**Background**
Riders in flat cities want a fixed-gear bicycle: one gear, no freewheel, little to maintain. Shops sell it without saddle, seatpost, pedals, grips and brakes, which buyers choose. It sells on its looks: slender dark frame lines and wheels whose colour shows across a street.

The maker is a bicycle factory with its own frame and machine shops. It cannot taper, butt or swell tube, and it has only two skilled welders.

**Goals**
- Speed of 25 to 33 km/h at 80 crank turns a minute.
- The pedals never stop, even in bends: no part of the cranks comes within 80 mm of the road when upright.
- The rider slows by holding back on the pedals, so the drive must hold both ways.
- Chain tension and wheel removal need one 15 mm spanner.
- Steering turns freely at least 60 degrees each way.

**Constraints**
- 20,000 a year, at a factory cost of no more than 280 euros.
- Mass of 9 kg or less as sold, with chain and tyres.
- Rider up to 100 kg. Strength to ISO 4210, with these design loads: 1,000 N at the saddle, 1,000 N at the middle of a pedal (60 mm outside the crank), 500 N on a grip, and 450 N fore and aft at the front axle, repeated.
- Handlebar no wider than 600 mm, for traffic.
- Used and parked outdoors, in rain and road salt.
- Must take: 622 mm tyres 23 to 25 mm wide, with 5 mm clear of frame and fork; 26.6 mm seatposts; 9/16 inch x 20 tpi pedals; 22.2 mm grips; 1/2 x 1/8 inch chain; a front caliper with an M6 centre bolt and 55 to 73 mm reach; and standard track wheels, 100 mm wide at the front and 120 mm at the rear.
- Owners also add a rear caliper with its cable, a kickstand and band-on accessories.

## Design

**Legs push both ways**

With 170 mm cranks, 1,000 N on a pedal makes 170 Nm. The gear comes from the speed range: 46 teeth on 16 is 2.875 wheel turns per crank turn. On a 672 mm tyre that is 6.07 m, or 29 km/h at 80 turns a minute. A 34 x 12 pair gives nearly the same gear and is lighter. But its ring has a pitch radius of only 68.8 mm, so the chain would pull 2.5 kN. The 46-tooth ring, at 93 mm, keeps it to 1.83 kN and puts 59 Nm on the cog.

Holding back reverses that torque. The cog screws against a shoulder on the hub with a right-hand thread, and a left-hand lockring stands outside it. If the cog starts to unscrew, it drags the lockring tighter.

**Keeping turning cranks off the road**

The bottom bracket sits 60 mm below the axles, 276 mm up. At the bottom of the stroke the pedal eye clears the road by 276 - 170 - 13.5 = 92 mm. Cranks of 175 mm with a 75 mm drop would leave 72 mm and fail.

**A frame for two welders**

A welded aluminium frame would help the mass, but every main joint would need a skilled welder. I choose steel tube brazed into cast steel lugs: the joints locate themselves in a jig and torch operators can make them. Only the seatstay bridge and the stand plate are TIG welded, four short joints a frame.

The tubes are S355 in plain stock sizes, which the cost aim favours too: top tube 25.4 x 1, down and seat tube 28.6 x 1, head tube 31.75 x 1.2. They also give the slender look. Sockets leave 0.075 mm a side for the braze. The stays are parallel tubes, 19 and 12.7 mm, because the shop can't taper them; cast cones on the dropouts carry the taper instead.

The rear dropouts have open slots with 20 mm of axle travel. Removing two links of 12.7 mm moves the wheel by about 12.7 mm, so any chain length can be tensioned. The 15 mm nuts squeeze each dropout against a serrated locknut.

For added parts there are a bridge with a 6.5 mm brake hole, a stand plate, two cable guides low on the right side of the top tube and a band stop on the down tube. A third guide sits on the right chainstay.

**The fork's longest lever**

The 450 N at the axle acts 385 mm below the lower steering bearing: 173 Nm. A 25.4 x 2.5 steerer has a section modulus of 939 mm³, so it sees 184 MPa. That is below the yield of 355, but doesn't show that it lasts under a repeated load. A 1.6 mm wall would fit the 22.2 mm quill without reaming, but would see 259 MPa under a repeated load. So the thick tube is reamed, only over its top 104 mm. The blades, 22 x 1.5, see 225 N x 347 mm / 464 mm³ = 168 MPa at the crown.

A quill stem in a threaded 1 inch headset lets the owner set bar height without spacers. Trail is 48 mm. The fork ends have lips that keep the wheel in if its nuts slacken.

**A narrow bar in a strong alloy**

The bar is 520 mm wide, of 22.2 x 4 tube. The grip load gives 500 N x 221 mm / 894 mm³ = 124 MPa at the clamp. At the 600 mm limit it would be 146. For very many cycles 6061-T6 bears roughly 100 MPa and 7075-T6 roughly 160, so the bar is 7075. A 2.5 mm wall would save 0.11 kg, but would see 500 N x 221 mm / 687 mm³ = 161 MPa, with no margin to speak of, and a broken bar throws the rider. The tube can't be swelled to the common 25.4 mm clamp size, so two aluminium half shells fill the stem's eye.

**Bearings under the pedals**

A pedal load 133 mm from the centre plane puts 1,000 x (133 + 26) / 52 = 3.1 kN on the near side of the bottom bracket; on the drive side the chain's pull brings it to about 3.9 kN. One sealed 6903 has a static rating of about 2.6 kN, so each side has two. A sleeve between the outer rings takes the squeeze of the cups and keeps water off the bearings; the shell has a drain hole. The spindle is 42CrMo4 with square tapers. Cranks and chainring are 7075.

**Two wheels from one set of parts**

A single cog lets both hubs carry their flanges evenly, 31 mm either side of the centre. Front and rear therefore share rim, spoke and nipple, which saves tooling and stock. Each wheel has 32 stainless spokes of 2 mm, crossed three times, at 1,000 N (318 MPa). The rim is 32 mm deep to show its colour, a single hollow in 6063-T6. Hubs are 6061 with sealed 6000 bearings.

**How 20,000 a year shapes the parts**

- Tubes are sawn and, where they meet, mitred; fork blades are bent to a 200 mm radius.
- Lugs, shell, crown, dropouts and fork ends are investment cast, with lug walls of 1.7 mm. Threads and fits are machined after brazing.
- Bridge, stand plate, band stop, keyed washer and lockrings are stamped from one thickness each; guides are sawn tube.
- Headset races are cold formed, case hardened and ground. The headset locknut, hub locknuts, stay caps, axles and nipples are cold formed too.
- Stem, cranks and hubs are forged with draft, then machined. The spindle is cold forged, hardened and ground.
- Bracket cups and sleeve are turned, the wedge and half shells sawn.
- The chainring is blanked, then bevelled on a lathe. The cog is pressed, sintered and hardened.
- Spokes are headed, bent and thread rolled. Rims are extruded, rolled, flash welded, aged and drilled.

Bearings, ball rings, standard bolts, axle and chainring nuts, chain, tyres, tubes, rim tape and bar plugs are bought.

**Order of assembly**

Frame and fork are brazed in jigs, then painted with threads and seats masked. Cups and crown race are pressed in and the fork is fitted with its balls, adjusting race, washer and locknut. The bracket bearings go on the spindle; the right cup, the spindle and the left cup follow, then the cranks. Hubs get bearings and axles, and wheels are laced, trued and tyred. Cog and lockring go on, then the wheels and chain. The stem is clamped on the bar over its half shells before the group is dropped into the steerer.

**Check against the brief**

- Speed: met, 29 km/h in a range of 25 to 33.
- Crank clearance: met, 92 mm against 80.
- Drive holds both ways: met in layout; lockring to be tested.
- One 15 mm spanner: met, all four axle nuts.
- Steering: met, 100 degrees each way against 60.
- Bar width: met, about 526 mm over the plugs against 600.
- Tyre clearance: met, about 7.7 mm at the chainstays with a 25 mm tyre and the axle fully forward, against 5.
- Fits for post, pedals, grips, chain and wheels: met, by a 26.7 mm bore, 9/16 inch x 20 tpi threads, a 22.2 mm bar, 3 mm teeth at 12.7 mm pitch, and 100 and 120 mm between the wheels' seats. The post's binder bolt is not supplied. The front caliper needs about 60 mm of reach, within its 55 to 73.
- Rear caliper, kickstand and band: places provided, fit to be tested. The caliper needs roughly 63 to 74 mm of reach as the axle moves along its slots; for a 55 to 73 mm caliper the bridge should sit about 4 mm lower, which brings this to 59 to 70.
- Mass: missed, 9.5 kg against 9. That is the price of a steel frame and deep rims. The top and down tubes are bent too hard to be thinned, so shallower rims, lighter tyres and thinner stays of stronger steel would have to save the half kilo, at a cost in money and colour: do you want them, once weighed and tested, or will 9.5 kg do?
- Strength: to be tested. The top and down tubes meet the head tube only 49 mm apart, so the fork load bends them hard: an estimated 146 and 163 MPa. The brazed joints there and the fatigue life of fork, bar and cranks are the first things to test. Seat tube and stays still need a sum for the 1,000 N at the saddle.
- Rain and salt: to be tested.
- Cost: not costed; parts and labour must be priced against the 280 euros. Plain tube, shared wheel parts and torch-brazed joints serve it.

Other open points: brake pads will wear the coloured coat on the rims. Shall their tracks be left bare, with less colour? The front tyre passes 111 mm ahead of the pedal axle, so a long shoe can touch it in a tight turn. As the pedals never stop, that can bring the rider down. The gap is above the 100 mm usually asked of a city bicycle, but the hazard remains: shall the wheel move forward, on longer top and down tubes, or do you want a warning in the owner's manual? The tightest hub seat with the closest bearing may leave a light preload; the play left after pressing has to be worked out before release, and the seat eased if there is none.

To the buyer: the model that follows has none of the savings in weight named above; they wait for your answer.

design.py (build123d, millimetres) builds the pieces and their assembly, and ends with product, the parts list, where each made piece names the folder of its shop programs. Part 1 of 2:

FILE: design.py
"""Fixed-gear bicycle: lugged steel frame and fork, quill stem, crankset, chain and two deep-rim wheels.
Saddle, post, binder bolt and pedals are not fitted; the faces that take them have their standard sizes."""
from math import cos, pi, radians, sin, tan

from build123d import *


# Frame and fork geometry; the bicycle heads toward -x and its drive side is +y
WHEEL_R, DROP, REAR_CENTRE, FRONT_CENTRE = 336, 60, 455, 614
HEAD_ANGLE, SEAT_ANGLE, FORK_OFFSET, TOP_TUBE_HEIGHT = 70, 71, 70, 762
CROWN_SEAT, HEAD_LENGTH, DOWN_TUBE_AT, STEM_AT = 380, 112, 430, 607  # places up the steering axis from the front axle
FRONT_SPACING, REAR_SPACING, PLATE = 100, 120, 5  # standard track hub widths; dropout thickness
GAP, LUG_WALL, VENT = 0.15, 1.7, 3  # capillary gap for the braze, on the diameter

# Tubes: diameter, wall
HEAD_TUBE, TOP_TUBE, MAIN_TUBE, STEERER = (31.75, 1.2), (25.4, 1), (28.6, 1), (25.4, 2.5)
POST_BORE, POST_DEPTH = 26.7, 140  # reamed for a standard 26.6 seatpost
QUILL_BORE, QUILL_DEPTH = 22.2, 104  # standard quill size; the steerer is reamed in place of butted
CHAINSTAY, SEATSTAY, BLADE = (19, 1), (12.7, 1), (22, 1.5)  # parallel tubes on tapered cast ends
GUIDE, GUIDE_LENGTH, GUIDES_AT, GUIDE_TURN, STAY_GUIDE_AT = (8, 1), 20, (-266, 76), 55, 100  # for standard 5 mm cable housing
BAND_STOP, BAND_STOP_AT = (10, 5, 2), 482
SOCKET_REACH, LUG_POINT, LUG_LENGTHS, SEAT_TOP, SLIT, SAW_D, SAW_AT = 54, 14, (56, 42, 50), 14, 2, 80, (46, 6)
EAR_AT, EAR_D, EAR_WIDTH, EAR_HOLE, EAR_RECESS = (25.5, 3), 18, 22, 8.5, (13, 3)  # for a standard 8 x 16 sleeve binder bolt, M6 at 6 Nm
SHELL_D, SHELL_WIDTH, SHELL_BORE, SHELL_FLOOR, SHELL_REACH = 41, 68, 33.75, 26, 50
SHELL_THREAD_DEPTH, DRAIN, FACING = 21, 5, 0.5  # facing stock on shell and head tube
STAY_SPREAD, STAY_TOP, STAY_APEX = 16, (162.5, 22, 749), (-20, 65, -5)  # the stays meet at the apex, from the rear axle
CHAINSTAY_CONE, SEATSTAY_CONE, CONE_TIP, PLUG, CAP_LENGTH = (24, 66), (34, 60), 9, 10, 16  # cones from the apex
DROPOUT = [(24, -16), (24, 16), (-14, 18), (-36, 32), (-46, 26), (-36, 6), (-52, -2), (-51, -14), (-20, -18)]
AXLE_TRAVEL, SLOT_PLAY = 20, 0.5  # rear-facing slot
BRIDGE_AT, BRIDGE, STAND_AT, STAND, STAND_HOLE, SHEET = 128, 26, 76, 40, 10.5, 3
BRAKE_HOLE, BRAKE_AT, BRAKE_PAD = 6.5, 367, (14, 17.5)  # for the M6 centre bolt of a 55 to 73 mm reach caliper
BLADE_TOP, BLADE_KNEE, BLADE_BEND = (-2, 36, 371), (-11, 132), 200
CROWN_DEPTH, CROWN_ARCH, CROWN_SOCKET, TIP_EYE, TIP_CONE, TIP_D, HOLLOWS = 22, 1, 24, 26, (13, 66), 11, (10, 30)
TIP_LIP = (11, 2, 5)  # inner radius, height and drop of the lips that keep a slack nut from leaving the fork end

# Standard threads: diameter, pitch; the fixed cup, the left pedal and the cog's lockring are left-handed
TPI24 = 25.4 / 24
STEERER_THREAD, BRACKET_THREAD, LOCKRING_THREAD = (25.4, TPI24), (34.8, TPI24), (32.8, TPI24)  # 1, 1.37 and 1.29 inch
PEDAL_THREAD, PULLER_THREAD, CRANK_BOLT, RING_BOLT = (14.3, 25.4 / 20), (22, 1), (8, 1), (8, 0.75)  # 9/16 inch pedals
FRONT_AXLE, REAR_AXLE, SPOKE_THREAD = (9, 1), (10, 1), (2.3, 25.4 / 56)  # spokes FG 2.3

# 1 inch threaded headset to JIS
CUP_SEAT, RACE_SEAT, PRESS, CUP_D, CUP_HEIGHT, SPIGOT, LEAD_IN = 30, 27, 0.1, 41, 7, 10, (0.4, 1)
BALL, BALLS, BALL_CIRCLE, BALL_RISE = 3.97, 20, 33, 5
TRACK, TRACK_R = 2.05, 2.2  # a track's wall and floor from the balls' centres, and its radius: the balls bear at 45 degrees
HEADSET_AF, RACE_HEIGHT, WASHER, NUT_HEIGHT, KEY, KEY_DEPTH, STEERER_THREADED = 32, 11, 1.5, 9, 3, 0.8, 26

# Stem and bar
QUILL, QUILL_LENGTH, QUILL_SHOULDER, STEM_TOP, STEM_HEAD, REACH = 22.1, 142, 55, 10, 27, 100
STEM_BACK, STEM_BELLY, STEM_ARCH, STEM_WIDTH = [(-4, 10.5), (-96, -19)], [(-9.5, -44), (-13.5, -13), (-89, -44)], 15, 20
EYE_D, EYE_WIDTH, CLAMP_TILT, CLAMP_BOLT_AT, JAW = 33, 28, 40, 19.5, 8
WEDGE_D, WEDGE_SLOPE, WEDGE_LENGTH, EXPANDER, EXPANDER_HOLE, EXPANDER_RECESS, EXPANDER_SEAT = 22, 50, 20, 160, 9, 14, -1
BAR, BAR_WIDTH, BAR_MIDDLE, BAR_SWEEP, BAR_BEND, BAR_ROLL = (22.2, 4), 520, 84, 7, 150, 12
BAR_PLUG = (21, 2, 14.8, 15)  # head and shank of a soft plug
SLEEVE_D, SLEEVE_LENGTH, SLEEVE_GAP = 25.4, 32, 2  # standard clamp size; two half shells in place of a swaged bulge

# Bottom bracket and cranks; lengths are taken from the centre plane
BRACKET_BEARING, BRACKET_SEAT, SPINDLE_END, SPINDLE_COLLAR = (17, 30, 7, 21.2), 19, 55, 20  # two sealed 6903 a side
BRACKET_SLEEVE = (29.8, 1.9)  # keeps water from the bearings, and takes the squeeze of the cups past their balls
BEARING_PRESS, BEARING_PLAY = 0.01, 0.02  # the ring that turns is pressed; the cups slide over the outer rings
SQUARE, TAPER, TAPER_PRESS, TAPER_START, SQUARE_CORNER = 12.7, 2, 0.06, 31.5, 1.5  # JIS square taper, drawn up by the crank bolt
CUP_START, CUP_FLANGE, CUP_AF, CUP_PINS, BRACKET_LOCKRING = 17, (42, 3), 36, (3, 26), (45, 3)
CRANK, CRANK_POSE, CRANK_BOSS, BOLT_SEAT, PEDAL_BOSS, DRAFT, STOCK = 170, 18, (35, 39.5, 65), 57, (27, 59, 73), 5, 1
PEDAL_REACH = 60  # from the crank to the middle of a pedal
CRANK_ROWS = [(0, 27, 41.5, 46, 63), (30, 24, 42.5, 46, 63), (150, 18, 60, 66, 72), (CRANK, 18, 60, 66, 72)]  # x, width, underside, parting, top
CHAINLINE, CHAIN_PITCH, ROLLER_SEAT, TOOTH_WIDTH, RING_TEETH, COG_TEETH = 42, 12.7, 7.9, 3, 46, 16  # 1/2 x 1/8 inch chain
TOOTH_BEVEL = (1.5, 6, 1.2)  # ISO 606 side relief: its foot inside the pitch circle, its run and its fall
CHAIN_ROLLER, CHAIN_WIDTH, CHAIN_PLATE, CHAIN_PIN, COG_POSE = 7.75, 3.3, (8.4, 1), (3.6, 8.6), 7  # ISO 081 chain, 104 links
RING_BORE, BOLT_CIRCLE, ARMS, ARM_PAD, ARM_ROOT, PAD_THICKNESS, RING_HOLE, RING_SEAT = 132, 130, 5, 20, 15, 5, 10, 24

# Wheels
HUB_BEARING, LOCKNUT, AXLE_COLLAR, AXLE_PROUD = (10, 26, 8, 15.1), (17, 5, 14.5, 11), 13, 14  # sealed 6000
HUB_PRESS, HUB_SEAT_BAND = 0.025, (-0.003, 0.008)  # the tight half of N7: the outer rings stay fast when the spokes stretch the shell
AXLE_SOCKET = (4, 4)  # across flats and depth: a standard 4 mm hex key holds the axle by its right end while its locknuts are set
SERRATIONS, SERRATION = (6, 7, 8), 0.35  # radii and depth of the grooves that let a locknut bite its dropout
FLANGE_D, FLANGE_AT, FLANGE, BARREL, HUB_BOSS, HUB_BORE = 70, 31, 3, 20, 32, 14
FLANGE_ROOT, FLANGE_LAND, FLANGE_BEVEL = (19.5, 35), 28.5, 1.1  # the flange thickens to its root, and its rim falls with the spokes
WINDOWS, WINDOW_RADII, WINDOW_WEB, WINDOW_CORNER = 6, (20, 27), 5, 3
COG_SHOULDER, COG_HUB, COG_OVERHANG, RELIEF, COG_LOCKRING, NOTCHES, NOTCH = FLANGE_ROOT[1], 42, 0.7, (1.6, 0.8), (45, 5), 6, (5, 2.5)
SPOKES, CROSS, SPOKE_CIRCLE, SPOKE_HOLE, SPOKE_D, SPOKE_HEAD = 32, 3, 62, 2.6, 2, (4, 1.2)
ELBOW, ELBOW_OUT, ELBOW_LEG, ELBOW_SEAT, SPOKE_SINK, SINK_LEAN, SPOKE_THREADED = 2, 2.65, 4.4, 0.15, 3.8, 8, 10
NIPPLE, NIPPLE_HEAD, NIPPLE_SQUARE, NIPPLE_SEAT, NIPPLE_HOLE, ACCESS_HOLE = (4, 12), (6, 2.5), (3.3, 4), 288, 4.4, 7
NIPPLE_MOUTH, NIPPLE_SLOT = (2.4, 4), (1.2, 1)  # plain counterbore, which leaves 3 mm of thread to tension by, and driver slot
RIM_INSIDE, BEAD_SEAT, RIM_TOP, RIM_WIDTH, RIM_WALL, BEAD_WALL, HOOK = 285, 311, 317, 20, 1.3, 1.7, 1.2
TYRE_WIDTH, CASING, TUBE_WALL, TAPE, VALVE_D, VALVE_HOLE, VALVE_OUT = 23, 2, 0.9, 0.6, 6, 6.5, 26  # 23-622, Presta
SIPES, SIPE, SIPE_SLANT, SIPE_AT, SLICK = 200, (2, 0.7), 45, 40, 24  # tread: slanted grooves on the shoulders and a slick middle, in degrees from the crown
VALVE_THREAD, VALVE_NUT = (VALVE_D, 0.8), (10, 2, 2.5)
FRONT_POSE, REAR_POSE, STEERING_LOCK = 142, 48.5, 100.8

# Materials
TUBING, CASTING, PRESSING, ALLOY = "structural steel S355", "cast steel", "mild steel S235", "aluminium 6061-T6"
HARD_ALLOY = "aluminium 7075-T6"
TURNING, HEADING, RACE, CHROMOLY = "free-cutting steel 11SMnPb30", "cold-heading steel C10C", "case-hardening steel 16MnCr5", "alloy steel 42CrMo4"

# Places that follow from the sizes
UP = (Align.CENTER, Align.CENTER, Align.MIN)
CUT = Mode.SUBTRACT
DRILL_POINT = tan(radians(31))  # slope of a 118 degree drill
BRACKET, REAR = Vector(0, 0, WHEEL_R - DROP), Vector(REAR_CENTRE, 0, WHEEL_R)
HEAD = Pos(-FRONT_CENTRE, 0, WHEEL_R) * Rot(0, 90 - HEAD_ANGLE, 0) * Pos(FORK_OFFSET, 0, 0)
SEAT = Pos(BRACKET) * Rot(0, 90 - SEAT_ANGLE, 0)
HEAD_BOTTOM = CROWN_SEAT + BALL_RISE + CUP_HEIGHT
HEAD_TOP = HEAD_BOTTOM + HEAD_LENGTH
RACE_AT = HEAD_TOP + CUP_HEIGHT - 1
STEERER_FOOT, STEERER_TOP = CROWN_SEAT - CROWN_DEPTH, RACE_AT + RACE_HEIGHT + WASHER + NUT_HEIGHT - 2.5
TOP_TUBE_AT = (TOP_TUBE_HEIGHT - HEAD.position.Z) / sin(radians(HEAD_ANGLE))
SEAT_LENGTH = (TOP_TUBE_HEIGHT - BRACKET.Z) / sin(radians(SEAT_ANGLE))
TOP_JOINT, DOWN_JOINT, SEAT_JOINT = HEAD * Pos(0, 0, TOP_TUBE_AT), HEAD * Pos(0, 0, DOWN_TUBE_AT), SEAT * Pos(0, 0, SEAT_LENGTH)
TOP_LENGTH, DOWN_LENGTH = (SEAT_JOINT.position - TOP_JOINT.position).length, (DOWN_JOINT.position - BRACKET).length
DOWN_LEAN = (DOWN_JOINT.position - BRACKET).get_angle(Vector(0, 0, 1))
TOP, DOWN = Pos(TOP_JOINT.position) * Rot(0, 90, 0), Pos(BRACKET) * Rot(0, -DOWN_LEAN, 0)
APEX, CHAINSTAY_ROOT = REAR + Vector(STAY_APEX), BRACKET + Vector(0, STAY_SPREAD, 0)
CHAINSTAY_RUN, SEATSTAY_RUN = (APEX - CHAINSTAY_ROOT).length, (APEX - Vector(STAY_TOP)).length
STEM = HEAD * Pos(0, 0, STEM_AT)
EYE = Rot(0, HEAD_ANGLE - 90, 0) * Pos(-REACH, 0, 0)
CLAMP = EYE * Rot(0, CLAMP_TILT, 0)
CLAMP_BOLT = CLAMP * Pos(CLAMP_BOLT_AT, 0, -JAW) * Rot(180, 0, 0)
QUILL_FOOT = -QUILL_LENGTH - 12
RING_FACE, BEAD = CHAINLINE + TOOTH_WIDTH / 2, RIM_WIDTH / 2 - BEAD_WALL


def along(start, end):
    """A place at start whose z points to end, with y across the bicycle."""
    way = Vector(end) - Vector(start)
    return Plane(start, x_dir=Vector(0, 1, 0).cross(way), z_dir=way).location


def sided(point, side):
    return Vector(point.X, side * point.Y, point.Z)


def chainstay_axis(side):
    return along(sided(APEX, side), sided(CHAINSTAY_ROOT, side))


def seatstay_axis(side):
    return along(sided(APEX, side), sided(Vector(STAY_TOP), side))


def blade_path(side):
    """Top, knee and axle point of a fork blade's centre line."""
    y = (FRONT_SPACING + PLATE) / 2
    return [sided(Vector(p), side) for p in (BLADE_TOP, (BLADE_KNEE[0], y, BLADE_KNEE[1]), (-FORK_OFFSET, y, 0))]


def spoke_hole(k):
    """The middle of spoke k's hole in its flange, with z toward the elbow. Odd pairs trail, heads alternate."""
    side, lead = (-1) ** k, (-1) ** (k // 2)
    return Rot(0, 0, (k + 0.5 + 2 * lead * CROSS) * 360 / SPOKES) * Pos(SPOKE_CIRCLE / 2, 0, side * FLANGE_AT) * Rot(90 - 90 * side * lead, 0, 0)


def spoke_line(k):
    """Spoke k from the valve: its elbow with z along the shaft, and its nipple's seat."""
    seat, hole = Vector(NIPPLE_SEAT, 0, 0).rotate(Axis.Z, (k + 0.5) * 360 / SPOKES), Plane(spoke_hole(k))
    elbow = hole.origin
    for _ in range(3):
        way = (seat - elbow).normalized()
        out = (hole.z_dir - way * way.dot(hole.z_dir)).normalized()
        elbow = hole.origin + out * ELBOW_OUT + way * ELBOW_SEAT
    return Plane(elbow, x_dir=out, z_dir=way).location, Plane(seat, x_dir=out, z_dir=way).location


SPOKE_LENGTH = round((spoke_line(0)[1].position - spoke_line(0)[0].position).length) + 1


# Features that many pieces share
def rod(d, start, end, at=Pos(), mode=Mode.ADD):
    with Locations(at * Pos(0, 0, start)):
        Cylinder(d / 2, end - start, align=UP, mode=mode)


def turned(profile, at=Pos(), mode=Mode.ADD):
    """Revolves (radius, z) points; a third number rounds that corner."""
    add(at * Solid.revolve(Plane.XZ * outline(profile), 360, Axis.Z), mode=mode)


def outline(points):
    """A face through (x, y) points; a third number rounds that corner."""
    face = Face(Wire.make_polygon([p[:2] for p in points]))
    for r in {p[2] for p in points if len(p) > 2}:
        corners = [Vector(p[:2]) for p in points if p[2:] == (r,)]
        face = face.fillet_2d(r, [v for v in face.vertices() if any((Vector(v) - c).length < 1e-5 for c in corners)])
    return face if face.normal_at().Z > 0 else -face


def hexagon(af, start, end, mode=Mode.ADD):
    with BuildSketch(Plane.XY.offset(start)) as section:
        RegularPolygon(af / 2, 6, major_radius=False)
    extrude(section.sketch, end - start, mode=mode)


def tube(size, start, end):
    rod(size[0], start, end)
    rod(size[0] - 2 * size[1], start, end, mode=CUT)


def lug_d(size):
    return size[0] + GAP + 2 * LUG_WALL


def socket(size, reach, at):
    """A lug's socket, cut back on its flanks to a point above and below."""
    r = lug_d(size) / 2 + 1
    with BuildPart() as part:
        extrude(Plane.YZ * outline([(-r, 0), (r, 0), (r, reach - LUG_POINT), (0, reach, 5), (-r, reach - LUG_POINT)]), r, both=True)
        rod(lug_d(size), 0, reach, mode=Mode.INTERSECT)
    add(at * part.part)


def boss(d, low, parting, high, corner=2):
    """A forged boss, drafted both ways from the parting."""
    lean = tan(radians(DRAFT))
    return [(0, low), (d / 2 - (parting - low) * lean, low, corner), (d / 2, parting), (d / 2 - (high - parting) * lean, high, corner), (0, high)]


def pitch_radius(count):
    return CHAIN_PITCH / 2 / sin(pi / count)


def teeth(count):
    """Corners of a sprocket's outline: a rounded vee for each roller, a rounded tip between them."""
    half, flank = pi / count, radians(30)
    root = pitch_radius(count) - ROLLER_SEAT / 2 / sin(flank)
    tip = root * sin(flank) / sin(flank - half)
    return [(r * cos(k * half), r * sin(k * half), corner) for k in range(2 * count) for r, corner in [(tip, 1) if k % 2 else (root, ROLLER_SEAT / 2)]]


def tooth_side(count):
    """From the foot of the side relief to just past the tips: radius, and half the width."""
    foot = pitch_radius(count) - TOOTH_BEVEL[0]
    return [(foot, TOOTH_WIDTH / 2), (foot + TOOTH_BEVEL[1], TOOTH_WIDTH / 2 - TOOTH_BEVEL[2])]


def sprocket(count):
    """A toothed disc about z = 0, bevelled on both sides to lead into the chain."""
    with BuildPart() as part:
        extrude(outline(teeth(count)), TOOTH_WIDTH / 2, both=True)
        turned(mirrored(tooth_side(count)[::-1] + [(0, TOOTH_WIDTH / 2)]), mode=Mode.INTERSECT)
    return part.part


# Frame
def make_head_tube():
    with BuildPart() as part:
        tube(HEAD_TUBE, HEAD_BOTTOM, HEAD_TOP)
        for start in (HEAD_BOTTOM, HEAD_TOP - SPIGOT - 2):
            rod(CUP_SEAT - PRESS, start, start + SPIGOT + 2, mode=CUT)
        for place in (TOP_JOINT, DOWN_JOINT):  # vents
            rod(2 * VENT, 0, HEAD_TUBE[0], HEAD.inverse() * place * Rot(0, 90, 0), CUT)
    return part.part


def make_top_tube():
    with BuildPart() as part:
        tube(TOP_TUBE, 0, TOP_LENGTH)
        for size, joint in ((HEAD_TUBE, TOP_JOINT), (MAIN_TUBE, SEAT_JOINT)):  # mitres
            rod(size[0] + GAP, -40, 40, TOP.inverse() * joint, CUT)
    return part.part


def make_down_tube():
    with BuildPart() as part:
        tube(MAIN_TUBE, SHELL_FLOOR, DOWN_LENGTH)
        rod(HEAD_TUBE[0] + GAP, -40, 40, DOWN.inverse() * DOWN_JOINT, CUT)
    return part.part


def binder_slit(joint):
    """One saw cut through seat lug and seat tube."""
    rod(SAW_D, -SLIT / 2, SLIT / 2, Pos(SAW_AT[0], 0, joint + SAW_AT[1]) * Rot(90, 0, 0), CUT)


def make_seat_tube():
    top = SEAT_LENGTH + SEAT_TOP
    with BuildPart() as part:
        tube(MAIN_TUBE, SHELL_FLOOR, top)
        rod(POST_BORE, top - POST_DEPTH, top, mode=CUT)
        binder_slit(SEAT_LENGTH)
    return part.part


UPPER_SOCKET = TOP_JOINT.inverse() * TOP
LOWER_SOCKET = DOWN_JOINT.inverse() * DOWN * Pos(0, 0, DOWN_LENGTH) * Rot(0, 180, 0)
SEAT_SOCKET = SEAT_JOINT.inverse() * TOP * Pos(0, 0, TOP_LENGTH) * Rot(0, 180, 0)


def head_lug(start, length, size, at):
    with BuildPart() as part:
        rod(lug_d(HEAD_TUBE), start, start + length)
        socket(size, SOCKET_REACH, at)
        fillet(part.edges(Select.NEW), 2.5)
        rod(HEAD_TUBE[0] + GAP, start, start + length, mode=CUT)
        rod(size[0] + GAP, 0, SOCKET_REACH, at, CUT)
    return part.part


def make_lower_head_lug():
    return head_lug(HEAD_BOTTOM - DOWN_TUBE_AT, LUG_LENGTHS[0], MAIN_TUBE, LOWER_SOCKET)


def make_upper_head_lug():
    return head_lug(HEAD_TOP - TOP_TUBE_AT - LUG_LENGTHS[1], LUG_LENGTHS[1], TOP_TUBE, UPPER_SOCKET)


def seat_lug_casting():
    foot, ear = SEAT_TOP - LUG_LENGTHS[2], Pos(EAR_AT[0], 0, EAR_AT[1]) * Rot(90, 0, 0)
    saddle = SEAT_JOINT.inverse() * along(sided(Vector(STAY_TOP), 0), sided(APEX, 0)) * Pos(0, 0, 4) * Rot(90, 0, 0)
    with BuildPart() as part:
        rod(lug_d(MAIN_TUBE), foot, SEAT_TOP)
        socket(TOP_TUBE, SOCKET_REACH, SEAT_SOCKET)
        with BuildSketch(Plane(ear)):  # the ears run into the collar at their full height
            with Locations((-EAR_D / 2, 0)):
                RectangleRounded(2 * EAR_D, EAR_D, EAR_D / 2 - 1)
        extrude(amount=EAR_WIDTH / 2, both=True)
        with BuildSketch(Plane(saddle)):  # a saddle for each seatstay
            SlotOverall(18, 8, rotation=90)
        extrude(amount=STAY_TOP[1] - 2, both=True)
        for side in (1, -1):
            rod(SEATSTAY[0] + GAP, SEATSTAY_RUN - 40, SEATSTAY_RUN + 40, SEAT_JOINT.inverse() * seatstay_axis(side), CUT)
            rod(EAR_RECESS[0], EAR_WIDTH / 2 - EAR_RECESS[1], EAR_WIDTH / 2, Pos(ear.position) * Rot(side * 90, 0, 0), CUT)
        rod(EAR_HOLE, -EAR_WIDTH, EAR_WIDTH, ear, CUT)
        rod(MAIN_TUBE[0] + GAP, foot, SEAT_TOP, mode=CUT)
        rod(TOP_TUBE[0] + GAP, 0, SOCKET_REACH, SEAT_SOCKET, CUT)
    return part.part


def make_seat_lug():
    with BuildPart() as part:
        add(seat_lug_casting())
        binder_slit(0)
    return part.part


SHELL_AXIS = Rot(-90, 0, 0)
SHELL_SOCKETS = [(MAIN_TUBE, Pos(-BRACKET) * SEAT), (MAIN_TUBE, Pos(-BRACKET) * DOWN)] + [
    (CHAINSTAY, Pos(-BRACKET) * along(sided(CHAINSTAY_ROOT, side), sided(APEX, side))) for side in (1, -1)]

def shell_casting(bore, width):
    with BuildPart() as part:
        rod(SHELL_D, -width / 2, width / 2, SHELL_AXIS)
        for size, at in SHELL_SOCKETS[:2]:
            socket(size, SHELL_REACH + 4, at)
        for size, at in SHELL_SOCKETS[2:]:
            rod(lug_d(size), 0, SHELL_REACH - 6, at)
        for size, at in SHELL_SOCKETS:
            rod(size[0] + GAP, SHELL_FLOOR, SHELL_REACH + 4, at, CUT)
            rod(size[0] - 2 * size[1] - 2, 0, SHELL_FLOOR, at, CUT)
        rod(bore, -width / 2, width / 2, SHELL_AXIS, CUT)
    return part.part

def make_bracket_shell():
    with BuildPart() as part:
        add(shell_casting(SHELL_BORE, SHELL_WIDTH))
        rod(DRAIN, -SHELL_D, 0, mode=CUT)
        for start in (-SHELL_WIDTH / 2, SHELL_WIDTH / 2 - SHELL_THREAD_DEPTH):
            rod(BRACKET_THREAD[0], start, start + SHELL_THREAD_DEPTH, SHELL_AXIS, CUT)
    return part.part


def stay(size, start, end):
    with BuildPart() as part:
        tube(size, start, end)
        rod(VENT, 0, size[0], Pos(0, 0, start + 3 * PLUG) * Rot(0, -90, 0), CUT)
    return part.part


def make_chainstay():
    return stay(CHAINSTAY, CHAINSTAY_CONE[1], CHAINSTAY_RUN - SHELL_FLOOR)


def make_seatstay():
    return stay(SEATSTAY, SEATSTAY_CONE[1], SEATSTAY_RUN)


def plug_r(size):
    return (size[0] - GAP) / 2 - size[1]


CAP_PROFILE = [(0, -PLUG / 2), (plug_r(SEATSTAY), -PLUG / 2), (plug_r(SEATSTAY), 0), (SEATSTAY[0] / 2, 0), (SEATSTAY[0] / 2, 3), (2.5, CAP_LENGTH, 1.5), (0, CAP_LENGTH)]


def make_stay_cap():
    with BuildPart() as part:
        turned(CAP_PROFILE)
    return part.part


def plug_cone(size, tip, start, end, hollow=0):
    """A cone that tapers from the tube's diameter to the tip, and the plug that is brazed into the tube."""
    room = [(plug_r(size) - 2, end + PLUG), (3, end - hollow, 2), (0, end - hollow)] if hollow else [(0, end + PLUG)]
    return [(0, start), (tip / 2, start, 2), (size[0] / 2, end), (plug_r(size), end), (plug_r(size), end + PLUG), *room]


def dropout(side):
    with BuildPart() as part:
        with BuildSketch(Plane.XZ.offset(-side * (REAR_SPACING + PLATE) / 2)):
            add(outline([(*p, 4) for p in DROPOUT]))
            with Locations((AXLE_TRAVEL / 2, 0)):
                SlotCenterToCenter(2 * AXLE_TRAVEL, REAR_AXLE[0] + SLOT_PLAY, mode=CUT)
        extrude(amount=PLATE / 2, both=True)
        turned(plug_cone(CHAINSTAY, CONE_TIP + 2, *CHAINSTAY_CONE, HOLLOWS[0]), Pos(-REAR) * chainstay_axis(side))
        turned(plug_cone(SEATSTAY, CONE_TIP, *SEATSTAY_CONE), Pos(-REAR) * seatstay_axis(side))
    return part.part


def make_right_dropout():
    return dropout(1)


def make_left_dropout():
    return dropout(-1)


def cross_plate(root, run, length, inset):
    """Place and corners of a plate between two stays; its x runs down the stays, run from their root."""
    way = (APEX - root).normalized()
    middle = root + way * run
    place = Plane(sided(middle, 0), x_dir=sided(way, 0), z_dir=sided(way, 0).cross(Vector(0, 1, 0))).location
    half = [middle.Y + end * length / 2 * way.Y / sided(way, 0).length - inset for end in (-1, 1)]
    return place, [(-length / 2, -half[0]), (length / 2, -half[1]), (length / 2, half[1]), (-length / 2, half[0])]


BRIDGE_PLACE, corners = cross_plate(Vector(STAY_TOP), BRIDGE_AT, BRIDGE, SEATSTAY[0] / 2 + GAP / 2)
BRIDGE_OUTLINE = [(*corners[0], 1.5), (*corners[1], 1.5), (BRIDGE / 2 - 6, 0, 40), (*corners[2], 1.5), (*corners[3], 1.5), (6 - BRIDGE / 2, 0, 40)]
STAND_PLACE, corners = cross_plate(CHAINSTAY_ROOT, STAND_AT - 12, STAND - 4, -1)
STAND_OUTLINE = [(*p, 3) for p in corners]


def plate(points, thickness, holes=()):
    with BuildPart() as part:
        with BuildSketch():
            add(outline(points))
            for d, at in holes:
                with Locations(at):
                    Circle(d / 2, mode=CUT)
        extrude(amount=thickness)
    return part.part


def make_stay_bridge():
    return plate(BRIDGE_OUTLINE, SHEET, [(BRAKE_HOLE, (0, 0))])


def make_stand_plate():
    return plate(STAND_OUTLINE, SHEET, [(STAND_HOLE, (0, 0))])


BAND_STOP_OUTLINE = [(x * BAND_STOP[0] / 2, y * BAND_STOP[1] / 2, 1.5) for x, y in ((-1, -1), (1, -1), (1, 1), (-1, 1))]


def make_band_stop():
    return plate(BAND_STOP_OUTLINE, BAND_STOP[2])


def make_cable_guide():
    with BuildPart() as part:
        tube(GUIDE, -GUIDE_LENGTH / 2, GUIDE_LENGTH / 2)
    return part.part


# Fork
BRAKE = Pos(0, 0, BRAKE_AT) * Rot(0, 90, 0)


def make_steerer():
    with BuildPart() as part:
        tube(STEERER, STEERER_FOOT, STEERER_TOP)
        turned([(0, 0), (QUILL_BORE / 2, 0), (QUILL_BORE / 2, -QUILL_DEPTH), (0, -QUILL_DEPTH - QUILL_BORE / 2 * DRILL_POINT)], Pos(0, 0, STEERER_TOP), CUT)
        with BuildSketch(Plane.YZ.offset(STEERER[0] / 2 - KEY_DEPTH)):  # keyway
            with Locations((0, STEERER_TOP)):
                SlotOverall(STEERER_THREADED, KEY, rotation=90)
        extrude(amount=KEY, mode=CUT)
        rod(BRAKE_HOLE, -BRAKE_PAD[1], BRAKE_PAD[1], BRAKE, CUT)
    return part.part


def blade_socket(side):
    return along(*blade_path(side)[:2])


def crown_casting(collar):
    with BuildPart() as part:
        with BuildSketch(Plane.YZ.offset(BLADE_TOP[0] / 2)):
            y, top = BLADE_TOP[1], CROWN_SEAT - 3
            add(outline([(-y, STEERER_FOOT - 3), (-y / 2, STEERER_FOOT + CROWN_ARCH, 20), (y / 2, STEERER_FOOT + CROWN_ARCH, 20), (y, STEERER_FOOT - 3), (y, top - 3), (y / 2, top, 40), (-y / 2, top, 40), (-y, top - 3)]))
        extrude(amount=BLADE[0] / 2 - 1, both=True)
        fillet(part.edges().group_by(Axis.X)[0] + part.edges().group_by(Axis.X)[-1], 3)
        rod(STEERER[0] + 8, STEERER_FOOT, CROWN_SEAT)
        rod(collar, CROWN_SEAT, CROWN_SEAT + BALL_RISE)
        rod(BRAKE_PAD[0], -BRAKE_PAD[1], BRAKE_PAD[1], BRAKE)
        for side in (1, -1):
            turned([(0, -5), (lug_d(BLADE) / 2 + 1.5, -4, 3), (lug_d(BLADE) / 2, CROWN_SOCKET), (0, CROWN_SOCKET)], blade_socket(side))
            rod(BLADE[0] + GAP, 0, CROWN_SOCKET, blade_socket(side), CUT)
        rod(STEERER[0] + GAP, STEERER_FOOT, CROWN_SEAT + BALL_RISE, mode=CUT)
    return part.part


def make_fork_crown():
    with BuildPart() as part:
        add(crown_casting(RACE_SEAT + PRESS))
        rod(BRAKE_HOLE, -BRAKE_PAD[1], BRAKE_PAD[1], BRAKE, CUT)
    return part.part


def blade_line():
    """The blade lies in its own XZ plane: top at the origin, heading along z, bending toward x."""
    top, knee, axle = blade_path(1)
    return (knee - top).length, (knee - top).get_angle(axle - knee), (axle - knee).length - TIP_CONE[1]


def blade_place(side):
    top, knee, axle = blade_path(side)
    way = (knee - top).normalized()
    return Plane(top, x_dir=(axle - knee) - way * way.dot(axle - knee), z_dir=way).location


def bent_tube(size, points, radius):
    with BuildPart() as part:
        with BuildLine() as path:
            FilletPolyline(*points, radius=radius)
        with BuildSketch(Plane(points[0], z_dir=Vector(points[1]) - Vector(points[0]))):
            Circle(size[0] / 2)
            Circle(size[0] / 2 - size[1], mode=CUT)
        sweep(path=path.wire())
    return part.part


def make_fork_blade():
    upper, angle, lower = blade_line()
    knee = Vector(0, 0, upper)
    return bent_tube(BLADE, [(0, 0, 0), knee, knee + Vector(0, 0, lower).rotate(Axis.Y, angle)], BLADE_BEND)


TIP_VENT = Pos(0, 0, TIP_CONE[1] - HOLLOWS[1] + VENT) * Rot(90, 0, 0)  # vents and drains the blade at its lowest, on the inner side


def fork_end_casting():
    """Its +y side is the outer one; turned about, it serves the other blade."""
    with BuildPart() as part:
        with BuildSketch(Plane.XZ):
            Circle(TIP_EYE / 2)
            add(outline([(-TIP_EYE / 2 + 1, 4), (TIP_EYE / 2 - 1, 4), (TIP_D / 2, TIP_EYE), (-TIP_D / 2, TIP_EYE)]))
        extrude(amount=PLATE / 2, both=True)
        with BuildSketch(Plane.XZ):  # lips
            Circle(TIP_EYE / 2)
            Circle(TIP_LIP[0], mode=CUT)
            split(bisect_by=Plane.XZ.offset(TIP_LIP[2]))
        extrude(amount=-PLATE / 2 - TIP_LIP[1])
        with BuildSketch(Plane.XZ):
            with Locations((0, -TIP_EYE / 2)):
                SlotCenterToCenter(TIP_EYE, FRONT_AXLE[0] + SLOT_PLAY, rotation=90)
        extrude(amount=PLATE, both=True, mode=CUT)
        turned(plug_cone(BLADE, TIP_D, *TIP_CONE, HOLLOWS[1]))
    return part.part


def make_fork_end():
    with BuildPart() as part:
        add(fork_end_casting())
        rod(VENT, 0, BLADE[0], TIP_VENT, CUT)
    return part.part


# Headset: z = 0 is the plane of the balls' centres
BALL_R = BALL_CIRCLE / 2
CROWN_RACE = [(RACE_SEAT / 2 + LEAD_IN[0], -BALL_RISE), (BALL_R + 1.5, -BALL_RISE), (BALL_R + 1.5, -TRACK), (BALL_R - TRACK, -TRACK, TRACK_R), (BALL_R - TRACK, 1), (RACE_SEAT / 2, 1),
              (RACE_SEAT / 2, LEAD_IN[1] - BALL_RISE)]
HEAD_CUP = [(CUP_SEAT / 2 - 1.6, CUP_HEIGHT + SPIGOT), (CUP_SEAT / 2 - 1.6, TRACK), (BALL_R + TRACK, TRACK, TRACK_R), (BALL_R + TRACK, -2.5), (CUP_D / 2, -2.5), (CUP_D / 2, 3),
            (lug_d(HEAD_TUBE) / 2, CUP_HEIGHT), (CUP_SEAT / 2, CUP_HEIGHT), (CUP_SEAT / 2, CUP_HEIGHT + SPIGOT - LEAD_IN[1]), (CUP_SEAT / 2 - LEAD_IN[0], CUP_HEIGHT + SPIGOT)]
ADJUSTING_RACE = [(STEERER[0] / 2 + 0.3, -1), (BALL_R - TRACK, -1), (BALL_R - TRACK, TRACK, TRACK_R), (BALL_R + 1.5, TRACK), (BALL_R + 1.5, 3), (CUP_D / 2 - 1, 3), (CUP_D / 2 - 1, 5),
                  (BALL_R + 1.5, 6), (BALL_R + 1.5, RACE_HEIGHT - 1), (STEERER[0] / 2, RACE_HEIGHT - 1), (STEERER[0] / 2, 3), (STEERER[0] / 2 + 0.3, 3)]
HEAD_LOCKNUT = [(STEERER[0] / 2, 0), (BALL_R + 1.5, 0), (BALL_R + 1.5, NUT_HEIGHT - 3), (HEADSET_AF / 2 - 1.5, NUT_HEIGHT), (QUILL / 2 + 0.25, NUT_HEIGHT), (QUILL / 2 + 0.25, NUT_HEIGHT - 1.5),
                (STEERER[0] / 2 + 0.1, NUT_HEIGHT - 1.5), (STEERER[0] / 2 + 0.1, NUT_HEIGHT - 3.5), (STEERER[0] / 2, NUT_HEIGHT - 3.5)]


def ring(profile):
    with BuildPart() as part:
        turned(profile)
    return part.part


def flats(af, count, start, end):
    """Cuts spanner flats."""
    with BuildSketch(Plane.XY.offset(start)) as waste:
        with PolarLocations(af / 2, count, 90):
            Rectangle(af / 4, af, align=(Align.MIN, Align.CENTER))
    extrude(waste.sketch, end - start, mode=CUT)


def make_crown_race():
    return ring(CROWN_RACE)


def make_head_cup():
    return ring(HEAD_CUP)


def make_adjusting_race():
    with BuildPart() as part:
        turned(ADJUSTING_RACE)
        flats(HEADSET_AF, 6, 6, RACE_HEIGHT)
    return part.part


def make_head_locknut():
    with BuildPart() as part:
        turned(HEAD_LOCKNUT)
        flats(HEADSET_AF, 6, 0, NUT_HEIGHT)
    return part.part


def make_keyed_washer():
    with BuildPart() as part:
        with BuildSketch():
            Circle(HEADSET_AF / 2)
            Circle(STEERER[0] / 2 + 0.2, mode=CUT)
            with Locations((STEERER[0] / 2 - KEY_DEPTH + 0.15, 0)):
                Rectangle(2, KEY - 0.4, align=(Align.MIN, Align.CENTER))
        extrude(amount=WASHER)
    return part.part


def make_ball_ring():
    with BuildPart() as part:
        rod(BALL_CIRCLE + 1, -0.5, 0.5)
        rod(BALL_CIRCLE - 1, -0.5, 0.5, mode=CUT)
        with PolarLocations(BALL_R, BALLS):
            Sphere(BALL / 2)
    return part.part


# Stem and bar
def stem_forging():
    with BuildPart() as part:
        with BuildLine(Plane.XZ, mode=Mode.PRIVATE) as belly:
            FilletPolyline(*STEM_BELLY, radius=STEM_ARCH)
        back = Edge.make_line(*[(x, 0, z) for x, z in STEM_BACK])
        for k in range(13):  # oval sections from the arch up to the straight back
            low, high = belly.wire() @ (k / 12), back @ ((k / 12) ** 1.6)
            with BuildSketch(Plane((low + high) / 2, x_dir=high - low, z_dir=(high - low).cross(Vector(0, 1, 0)))):
                Ellipse((high - low).length / 2, STEM_WIDTH / 2)
        loft()
        turned([(0, STEM_TOP + 1), (STEM_HEAD / 2, STEM_TOP, 1.5), (QUILL / 2 + STOCK + 0.1, 12 - QUILL_SHOULDER), (QUILL / 2 + STOCK + 0.1, QUILL_FOOT - 1, 1), (0, QUILL_FOOT - 2)])
        turned(boss(EYE_D, -EYE_WIDTH / 2, 0, EYE_WIDTH / 2), EYE * Rot(90, 0, 0))
        turned([(0, -JAW - 10), (7.5, -JAW - 10, 5), (7.5, 2, 2), (0, 3)], CLAMP_BOLT)
    return part.part


QUILL_PROFILE = [(QUILL / 2, QUILL_FOOT), (QUILL / 2, -QUILL_SHOULDER), (QUILL / 2 + STOCK + 0.2, 4 - QUILL_SHOULDER)]
WEDGE_FACE = Pos(0, 0, -QUILL_LENGTH) * Rot(0, WEDGE_SLOPE, 0)


def make_stem():
    with BuildPart() as part:
        add(stem_forging())
        turned([(QUILL, QUILL_FOOT - 3), (0, QUILL_FOOT - 3), (0, QUILL_FOOT), *QUILL_PROFILE, (QUILL, QUILL_PROFILE[-1][1])], mode=CUT)
        rod(2 * QUILL, -QUILL, 0, WEDGE_FACE, CUT)
        rod(EXPANDER_HOLE, -2 * QUILL_LENGTH, 0, mode=CUT)
        rod(EXPANDER_RECESS, EXPANDER_SEAT, 2 * STEM_TOP, mode=CUT)
        rod(SLEEVE_D, -EYE_WIDTH, EYE_WIDTH, EYE * Rot(90, 0, 0), CUT)
        rod(11, 0, 12, CLAMP_BOLT, CUT)
        rod(6.6, -JAW, 0, CLAMP_BOLT, CUT)
        rod(6, -JAW - 14, -JAW, CLAMP_BOLT, CUT)
        rod(5, -JAW - 17, -JAW, CLAMP_BOLT, CUT)
        with Locations(CLAMP):
            Box(EYE_D, 2 * EYE_WIDTH, SLIT, align=(Align.MIN, Align.CENTER, Align.CENTER), mode=CUT)
    return part.part


def make_wedge():
    with BuildPart() as part:
        rod(WEDGE_D, -QUILL_LENGTH - WEDGE_LENGTH, -QUILL_LENGTH + WEDGE_LENGTH)
        split(bisect_by=Plane(WEDGE_FACE), keep=Keep.BOTTOM)
        rod(8, -2 * QUILL_LENGTH, 0, mode=CUT)
    return part.part


def bar_points():
    half = [(0, 0, BAR_MIDDLE / 2), ((BAR_WIDTH - BAR_MIDDLE) / 2 * tan(radians(BAR_SWEEP)), 0, BAR_WIDTH / 2)]
    return [(x, y, -z) for x, y, z in half[::-1]] + half


def make_handlebar():
    return bent_tube(BAR, bar_points(), BAR_BEND)


def sleeve_section():
    with BuildSketch() as section:
        Circle(SLEEVE_D / 2)
        Circle(BAR[0] / 2, mode=CUT)
        split(bisect_by=Plane.ZX.offset(SLEEVE_GAP / 2))
    return section.face()


def make_bar_sleeve():
    with BuildPart() as part:
        extrude(sleeve_section(), SLEEVE_LENGTH / 2, both=True)
    return part.part


# Bottom bracket and cranks: z runs outward from the centre plane
def mirrored(half):
    """The whole profile of a piece that is alike at both ends."""
    return [(p[0], -p[1], *p[2:]) for p in half[::-1]] + half


def square_at(z):
    """Width of the square taper at a distance from the centre plane."""
    return SQUARE + 2 * (SPINDLE_END - z) * tan(radians(TAPER))


CUP_FLOOR, CUP_END = BRACKET_SEAT + 2 * BRACKET_BEARING[2], SHELL_WIDTH / 2 + CUP_FLANGE[1]
JOURNAL, JOURNAL_END = BRACKET_BEARING[0] + BEARING_PRESS, CUP_FLOOR + 1
SPINDLE_HALF = [(SPINDLE_COLLAR / 2, BRACKET_SEAT), (JOURNAL / 2, BRACKET_SEAT), (JOURNAL / 2, JOURNAL_END),
                (BRACKET_BEARING[0] / 2 - 0.25, JOURNAL_END + 1), (BRACKET_BEARING[0] / 2 - 0.25, SPINDLE_END), (0, SPINDLE_END)]
TAPER_FLAT = [(square_at(SPINDLE_END + 2) / 2, SPINDLE_END + 2), (square_at(TAPER_START) / 2, TAPER_START, 5.5), (SPINDLE_COLLAR, TAPER_START)]


def make_spindle():
    with BuildPart() as part:
        turned(mirrored(SPINDLE_HALF))
        for end in (Rot(0, 0, 0), Rot(0, 180, 0)):
            for k in range(4):
                extrude(end * Rot(0, 0, 90 * k) * (Plane.XZ * outline(TAPER_FLAT + [(SPINDLE_COLLAR, SPINDLE_END + 2)])), SPINDLE_COLLAR / 2, both=True, mode=CUT)
            rod(CRANK_BOLT[0], SPINDLE_END - 16, SPINDLE_END, end, CUT)
            rod(CRANK_BOLT[0] - CRANK_BOLT[1], SPINDLE_END - 20, SPINDLE_END, end, CUT)
    return part.part


def make_bracket_sleeve():
    with BuildPart() as part:
        tube(BRACKET_SLEEVE, -BRACKET_SEAT, BRACKET_SEAT)
    return part.part


CUP_INSIDE = [((BRACKET_BEARING[1] + BEARING_PLAY) / 2, z) for z in (CUP_START, CUP_FLOOR)] + [(13, CUP_FLOOR), (13, CUP_FLOOR + 0.5), (9, CUP_FLOOR + 0.5)]


def make_fixed_cup():
    with BuildPart() as part:
        turned(CUP_INSIDE + [(9, CUP_END), (CUP_FLANGE[0] / 2, CUP_END), (CUP_FLANGE[0] / 2, SHELL_WIDTH / 2), (BRACKET_THREAD[0] / 2 - 0.8, SHELL_WIDTH / 2),
                             (BRACKET_THREAD[0] / 2 - 0.8, SHELL_WIDTH / 2 - 2), (BRACKET_THREAD[0] / 2, SHELL_WIDTH / 2 - 2), (BRACKET_THREAD[0] / 2, CUP_START)])
        flats(CUP_AF, 2, SHELL_WIDTH / 2, CUP_END)
    return part.part


def make_adjusting_cup():
    with BuildPart() as part:
        turned(CUP_INSIDE + [(9, CUP_END + 1), (BRACKET_THREAD[0] / 2, CUP_END + 1), (BRACKET_THREAD[0] / 2, CUP_START)])
        for side in (1, -1):  # for a pin spanner
            rod(CUP_PINS[0], CUP_END - 1.5, CUP_END + 1, Pos(side * CUP_PINS[1] / 2, 0, 0), CUT)
    return part.part


def notched_disc(d):
    """A lockring's outline, notched for a hook spanner."""
    with BuildSketch() as disc:
        Circle(d / 2)
        with PolarLocations(d / 2, NOTCHES):
            RectangleRounded(2 * NOTCH[1], NOTCH[0], 1, mode=CUT)
    return disc.face()

def lockring(size, thread):
    with BuildPart() as part:
        extrude(notched_disc(size[0]), size[1], dir=(0, 0, 1))
        rod(thread[0], 0, size[1], mode=CUT)
    return part.part


def make_bracket_lockring():
    return lockring(BRACKET_LOCKRING, BRACKET_THREAD)


ARM_ANGLES = [180 + k * 360 / ARMS for k in range(ARMS)]
RING_HOLES = [(BOLT_CIRCLE / 2 * cos(radians(a)), BOLT_CIRCLE / 2 * sin(radians(a))) for a in ARM_ANGLES]

def crank_forging(spider):
    lean, parting = tan(radians(2 * DRAFT)), CRANK_ROWS[0][3]
    with BuildPart() as part:
        for x, width, low, mid, high in CRANK_ROWS:
            with BuildSketch(Plane.YZ.offset(x)):
                half = [(width / 2 - (mid - low) * lean, low, 2.5), (width / 2, mid), (width / 2 - (high - mid) * lean, high, 4)]
                add(outline(half + [(-p[0], *p[1:]) for p in half[::-1]]))
        loft(ruled=True)
        turned(boss(CRANK_BOSS[0], CRANK_BOSS[1] - STOCK, parting, CRANK_BOSS[2] + STOCK))
        turned(boss(PEDAL_BOSS[0], PEDAL_BOSS[1] - STOCK, CRANK_ROWS[-1][3], PEDAL_BOSS[2] + STOCK), Pos(CRANK, 0, 0))
        if spider:
            with BuildSketch(Plane.XY.offset(parting)):
                with PolarLocations(0, ARMS, ARM_ANGLES[0]):
                    add(outline([(0, -ARM_ROOT / 2 - 2), (BOLT_CIRCLE / 2, -ARM_ROOT / 2 + 2), (BOLT_CIRCLE / 2, ARM_ROOT / 2 - 2), (0, ARM_ROOT / 2 + 2)]))
                with Locations(RING_HOLES):
                    Circle(ARM_PAD / 2)
            extrude(amount=PAD_THICKNESS / 2 + STOCK, both=True, taper=DRAFT)
    return part.part


def crank(spider):
    with BuildPart() as part:
        add(crank_forging(spider))
        for (d, low, high), at in ((CRANK_BOSS, Pos()), (PEDAL_BOSS, Pos(CRANK, 0, 0))):  # faced bosses
            rod(d, low - STOCK, low, at, CUT)
            rod(d, high, high + STOCK, at, CUT)
        for z in (CRANK_BOSS[1], BOLT_SEAT):
            with BuildSketch(Plane.XY.offset(z)):
                RectangleRounded(square_at(z) - TAPER_PRESS, square_at(z) - TAPER_PRESS, SQUARE_CORNER, rotation=45)
        loft(mode=CUT)
        rod(PULLER_THREAD[0] - PULLER_THREAD[1], BOLT_SEAT, CRANK_BOSS[2], mode=CUT)
        rod(PULLER_THREAD[0], BOLT_SEAT + 1.6, CRANK_BOSS[2], mode=CUT)
        rod(PEDAL_THREAD[0], PEDAL_BOSS[1], PEDAL_BOSS[2], Pos(CRANK, 0, 0), CUT)
        for at in [Pos(*at) for at in RING_HOLES] * spider:
            rod(RING_SEAT, RING_FACE - STOCK, RING_FACE, at, CUT)
            rod(RING_HOLE, RING_FACE, RING_FACE + PAD_THICKNESS, at, CUT)
            rod(RING_HOLE + 3, RING_FACE + PAD_THICKNESS, RING_FACE + PAD_THICKNESS + STOCK, at, CUT)
    return part.part


def make_left_crank():
    return crank(False)


def make_right_crank():
    return crank(True)


def ring_opening():
    """The chainring's middle: a circle, less a tab round each bolt."""
    with BuildSketch() as opening:
        Circle(RING_BORE / 2)
        with Locations(RING_HOLES):
            Circle(ARM_PAD / 2, mode=CUT)
        fillet(opening.vertices(), 6)
    return opening.face()


def make_chainring():
    with BuildPart() as part:
        add(Pos(0, 0, TOOTH_WIDTH / 2) * sprocket(RING_TEETH))
        extrude(ring_opening(), TOOTH_WIDTH, dir=(0, 0, 1), mode=CUT)
        for at in RING_HOLES:
            rod(RING_HOLE + 0.1, 0, TOOTH_WIDTH, Pos(*at), CUT)
    return part.part


# Wheels: z runs along the axle toward the drive side
def hub_end(spacing):
    return spacing / 2 - LOCKNUT[3]


FLANGE_FACE, COG_END = FLANGE_AT + FLANGE / 2, CHAINLINE + TOOTH_WIDTH / 2
HUB_WAIST = [(BARREL / 2, 14, 20), (HUB_BOSS / 2, FLANGE_FACE - FLANGE, 2), (FLANGE_D / 2, FLANGE_FACE - FLANGE)]
HUB_FLANGE = [(FLANGE_D / 2, FLANGE_FACE - FLANGE_BEVEL), (SPOKE_CIRCLE / 2, FLANGE_FACE), (FLANGE_LAND, FLANGE_FACE), FLANGE_ROOT]
COG_THREADED = COG_SHOULDER + RELIEF[0], COG_END - COG_OVERHANG


def hub_inside(end):
    seat, floor = (HUB_BEARING[1] - HUB_PRESS) / 2, end - HUB_BEARING[2]
    return [(seat, end), (seat, floor), (seat - 2, floor), (seat - 2, floor - 1), (HUB_BORE / 2, floor - 1)]


def plain_hub_side(end):
    return [(HUB_BOSS / 2 + 0.5, FLANGE_ROOT[1]), (HUB_BOSS / 2, end)]


def cog_hub_side(end):
    """From the flange's root, which is the cog's shoulder: cog thread and lockring thread, each with its relief."""
    big, small, (wide, deep), (start, step) = BRACKET_THREAD[0] / 2, LOCKRING_THREAD[0] / 2, RELIEF, COG_THREADED
    return [(big - deep, COG_SHOULDER), (big - deep, start), (big, start), (big, step), (small - deep, step), (small - deep, step + wide), (small, step + wide), (small, end)]


def hub_window():
    with BuildSketch() as windows:
        Circle(WINDOW_RADII[1])
        Circle(WINDOW_RADII[0], mode=CUT)
        with PolarLocations(0, WINDOWS, 180 / WINDOWS):
            Rectangle(FLANGE_D, WINDOW_WEB, align=(Align.MIN, Align.CENTER), mode=CUT)
        fillet(windows.vertices(), WINDOW_CORNER)
    return windows.sketch


def elbow_seat(k):
    """The countersink under spoke k's elbow, with z into the flange; on the inner face it leans, to be cut past the other flange."""
    return spoke_hole(k) * Pos(0, 0, FLANGE / 2) * Rot(0, 180 + SINK_LEAN * (k // 2 % 2), 0)


def hub(end, drive_side):
    left = HUB_WAIST + HUB_FLANGE + plain_hub_side(end) + hub_inside(end)
    hole, sink = Cylinder(SPOKE_HOLE / 2, 2 * FLANGE), ring([(0, SPOKE_SINK / 2), (SPOKE_SINK / 2 + 0.5, -0.5), (0, -0.5)])
    with BuildPart() as part:
        turned([(p[0], -p[1], *p[2:]) for p in left[::-1]] + HUB_WAIST + HUB_FLANGE + drive_side(end) + hub_inside(end))
        for side in (1, -1):
            extrude(Pos(0, 0, side * FLANGE_AT) * hub_window(), 2 * FLANGE, both=True, mode=CUT)
        add([spoke_hole(k) * hole for k in range(SPOKES)], mode=CUT)
        add([elbow_seat(k) * sink for k in range(SPOKES)], mode=CUT)
    return part.part


def make_front_hub():
    return hub(hub_end(FRONT_SPACING), plain_hub_side)


def make_rear_hub():
    return hub(hub_end(REAR_SPACING), cog_hub_side)


def axle_half(spacing, thread):
    """Collar, bearing seat, run-out and thread."""
    end, tip, r, core = hub_end(spacing), spacing / 2 + PLATE + AXLE_PROUD, thread[0] / 2, (thread[0] - 0.65 * thread[1]) / 2
    seat = [(AXLE_COLLAR / 2, end - HUB_BEARING[2]), (HUB_BEARING[0] / 2, end - HUB_BEARING[2]), (HUB_BEARING[0] / 2, end - 2)]
    return seat + [(core, end - 1.5), (core, end), (r, end), (r, tip - 0.5), (r - 0.7, tip), (0, tip)]


def axle(spacing, thread):
    half = axle_half(spacing, thread)
    tip, (af, depth) = half[-1][1], AXLE_SOCKET
    with BuildPart() as part:
        turned(mirrored(half))
        hexagon(af, tip - depth, tip, CUT)
    return part.part


def make_front_axle():
    return axle(FRONT_SPACING, FRONT_AXLE)


def make_rear_axle():
    return axle(REAR_SPACING, REAR_AXLE)


def serration(r):
    return [(r + SERRATION, LOCKNUT[3]), (r, LOCKNUT[3] - SERRATION), (r - SERRATION, LOCKNUT[3])]


def locknut(thread):
    af, high, collar, length = LOCKNUT
    with BuildPart() as part:
        rod(collar, 0, length - high)
        hexagon(af, length - high, length)
        rod(thread[0], 0, length, mode=CUT)
        rod(thread[0] + 0.6, 0, 1.5, mode=CUT)
        for r in SERRATIONS:
            turned(serration(r), mode=CUT)
    return part.part


def make_front_locknut():
    return locknut(FRONT_AXLE)


def make_rear_locknut():
    return locknut(REAR_AXLE)


def cog_blank(bore):
    with BuildPart() as part:
        add(Pos(0, 0, CHAINLINE) * sprocket(COG_TEETH))
        rod(COG_HUB, COG_SHOULDER, COG_END)
        rod(bore, COG_SHOULDER, COG_END, mode=CUT)
    return part.part


def make_cog():
    return cog_blank(BRACKET_THREAD[0])


def make_cog_lockring():
    return lockring(COG_LOCKRING, LOCKRING_THREAD)


def make_spoke():
    with BuildPart() as part:
        with BuildLine() as path:
            FilletPolyline((-ELBOW_LEG, 0, 0), (0, 0, 0), (0, 0, SPOKE_LENGTH), radius=ELBOW)
        with BuildSketch(Plane.YZ.offset(-ELBOW_LEG)):
            Circle(SPOKE_D / 2)
        sweep(path=path.wire())
        rod(SPOKE_HEAD[0], ELBOW_LEG, ELBOW_LEG + SPOKE_HEAD[1], Rot(0, -90, 0))
        rod(SPOKE_THREAD[0], SPOKE_LENGTH - SPOKE_THREADED, SPOKE_LENGTH)
    return part.part


NIPPLE_PROFILE = [(0, -NIPPLE[1] + NIPPLE_HEAD[1]), (NIPPLE[0] / 2, -NIPPLE[1] + NIPPLE_HEAD[1]), (NIPPLE[0] / 2, 0), (NIPPLE_HEAD[0] / 2, (NIPPLE_HEAD[0] - NIPPLE[0]) / 2 * DRILL_POINT),
                  (NIPPLE_HEAD[0] / 2, NIPPLE_HEAD[1], 0.8), (0, NIPPLE_HEAD[1])]
NIPPLE_THREAD_START = NIPPLE_PROFILE[0][1] + NIPPLE_MOUTH[1]


def make_nipple():
    with BuildPart() as part:
        turned(NIPPLE_PROFILE)
        flats(NIPPLE_SQUARE[0], 4, NIPPLE_PROFILE[0][1], NIPPLE_PROFILE[0][1] + NIPPLE_SQUARE[1])
        rod(SPOKE_THREAD[0], -NIPPLE[1], NIPPLE[1], mode=CUT)
        rod(NIPPLE_MOUTH[0], -NIPPLE[1], NIPPLE_THREAD_START, mode=CUT)
        with Locations((0, 0, NIPPLE_HEAD[1])):
            Box(NIPPLE_HEAD[0], NIPPLE_SLOT[0], 2 * NIPPLE_SLOT[1], mode=CUT)
    return part.part


def across(half):
    """A section in (radius, z) that is alike on both sides of the wheel."""
    return outline(half + [(p[0], -p[1], *p[2:]) for p in half[::-1] if p[1]])


def tyre_bed(rise, edge):
    return [(BEAD_SEAT + rise, edge), (BEAD_SEAT + rise, 5), (BEAD_SEAT - 2 + rise, 2.5)]
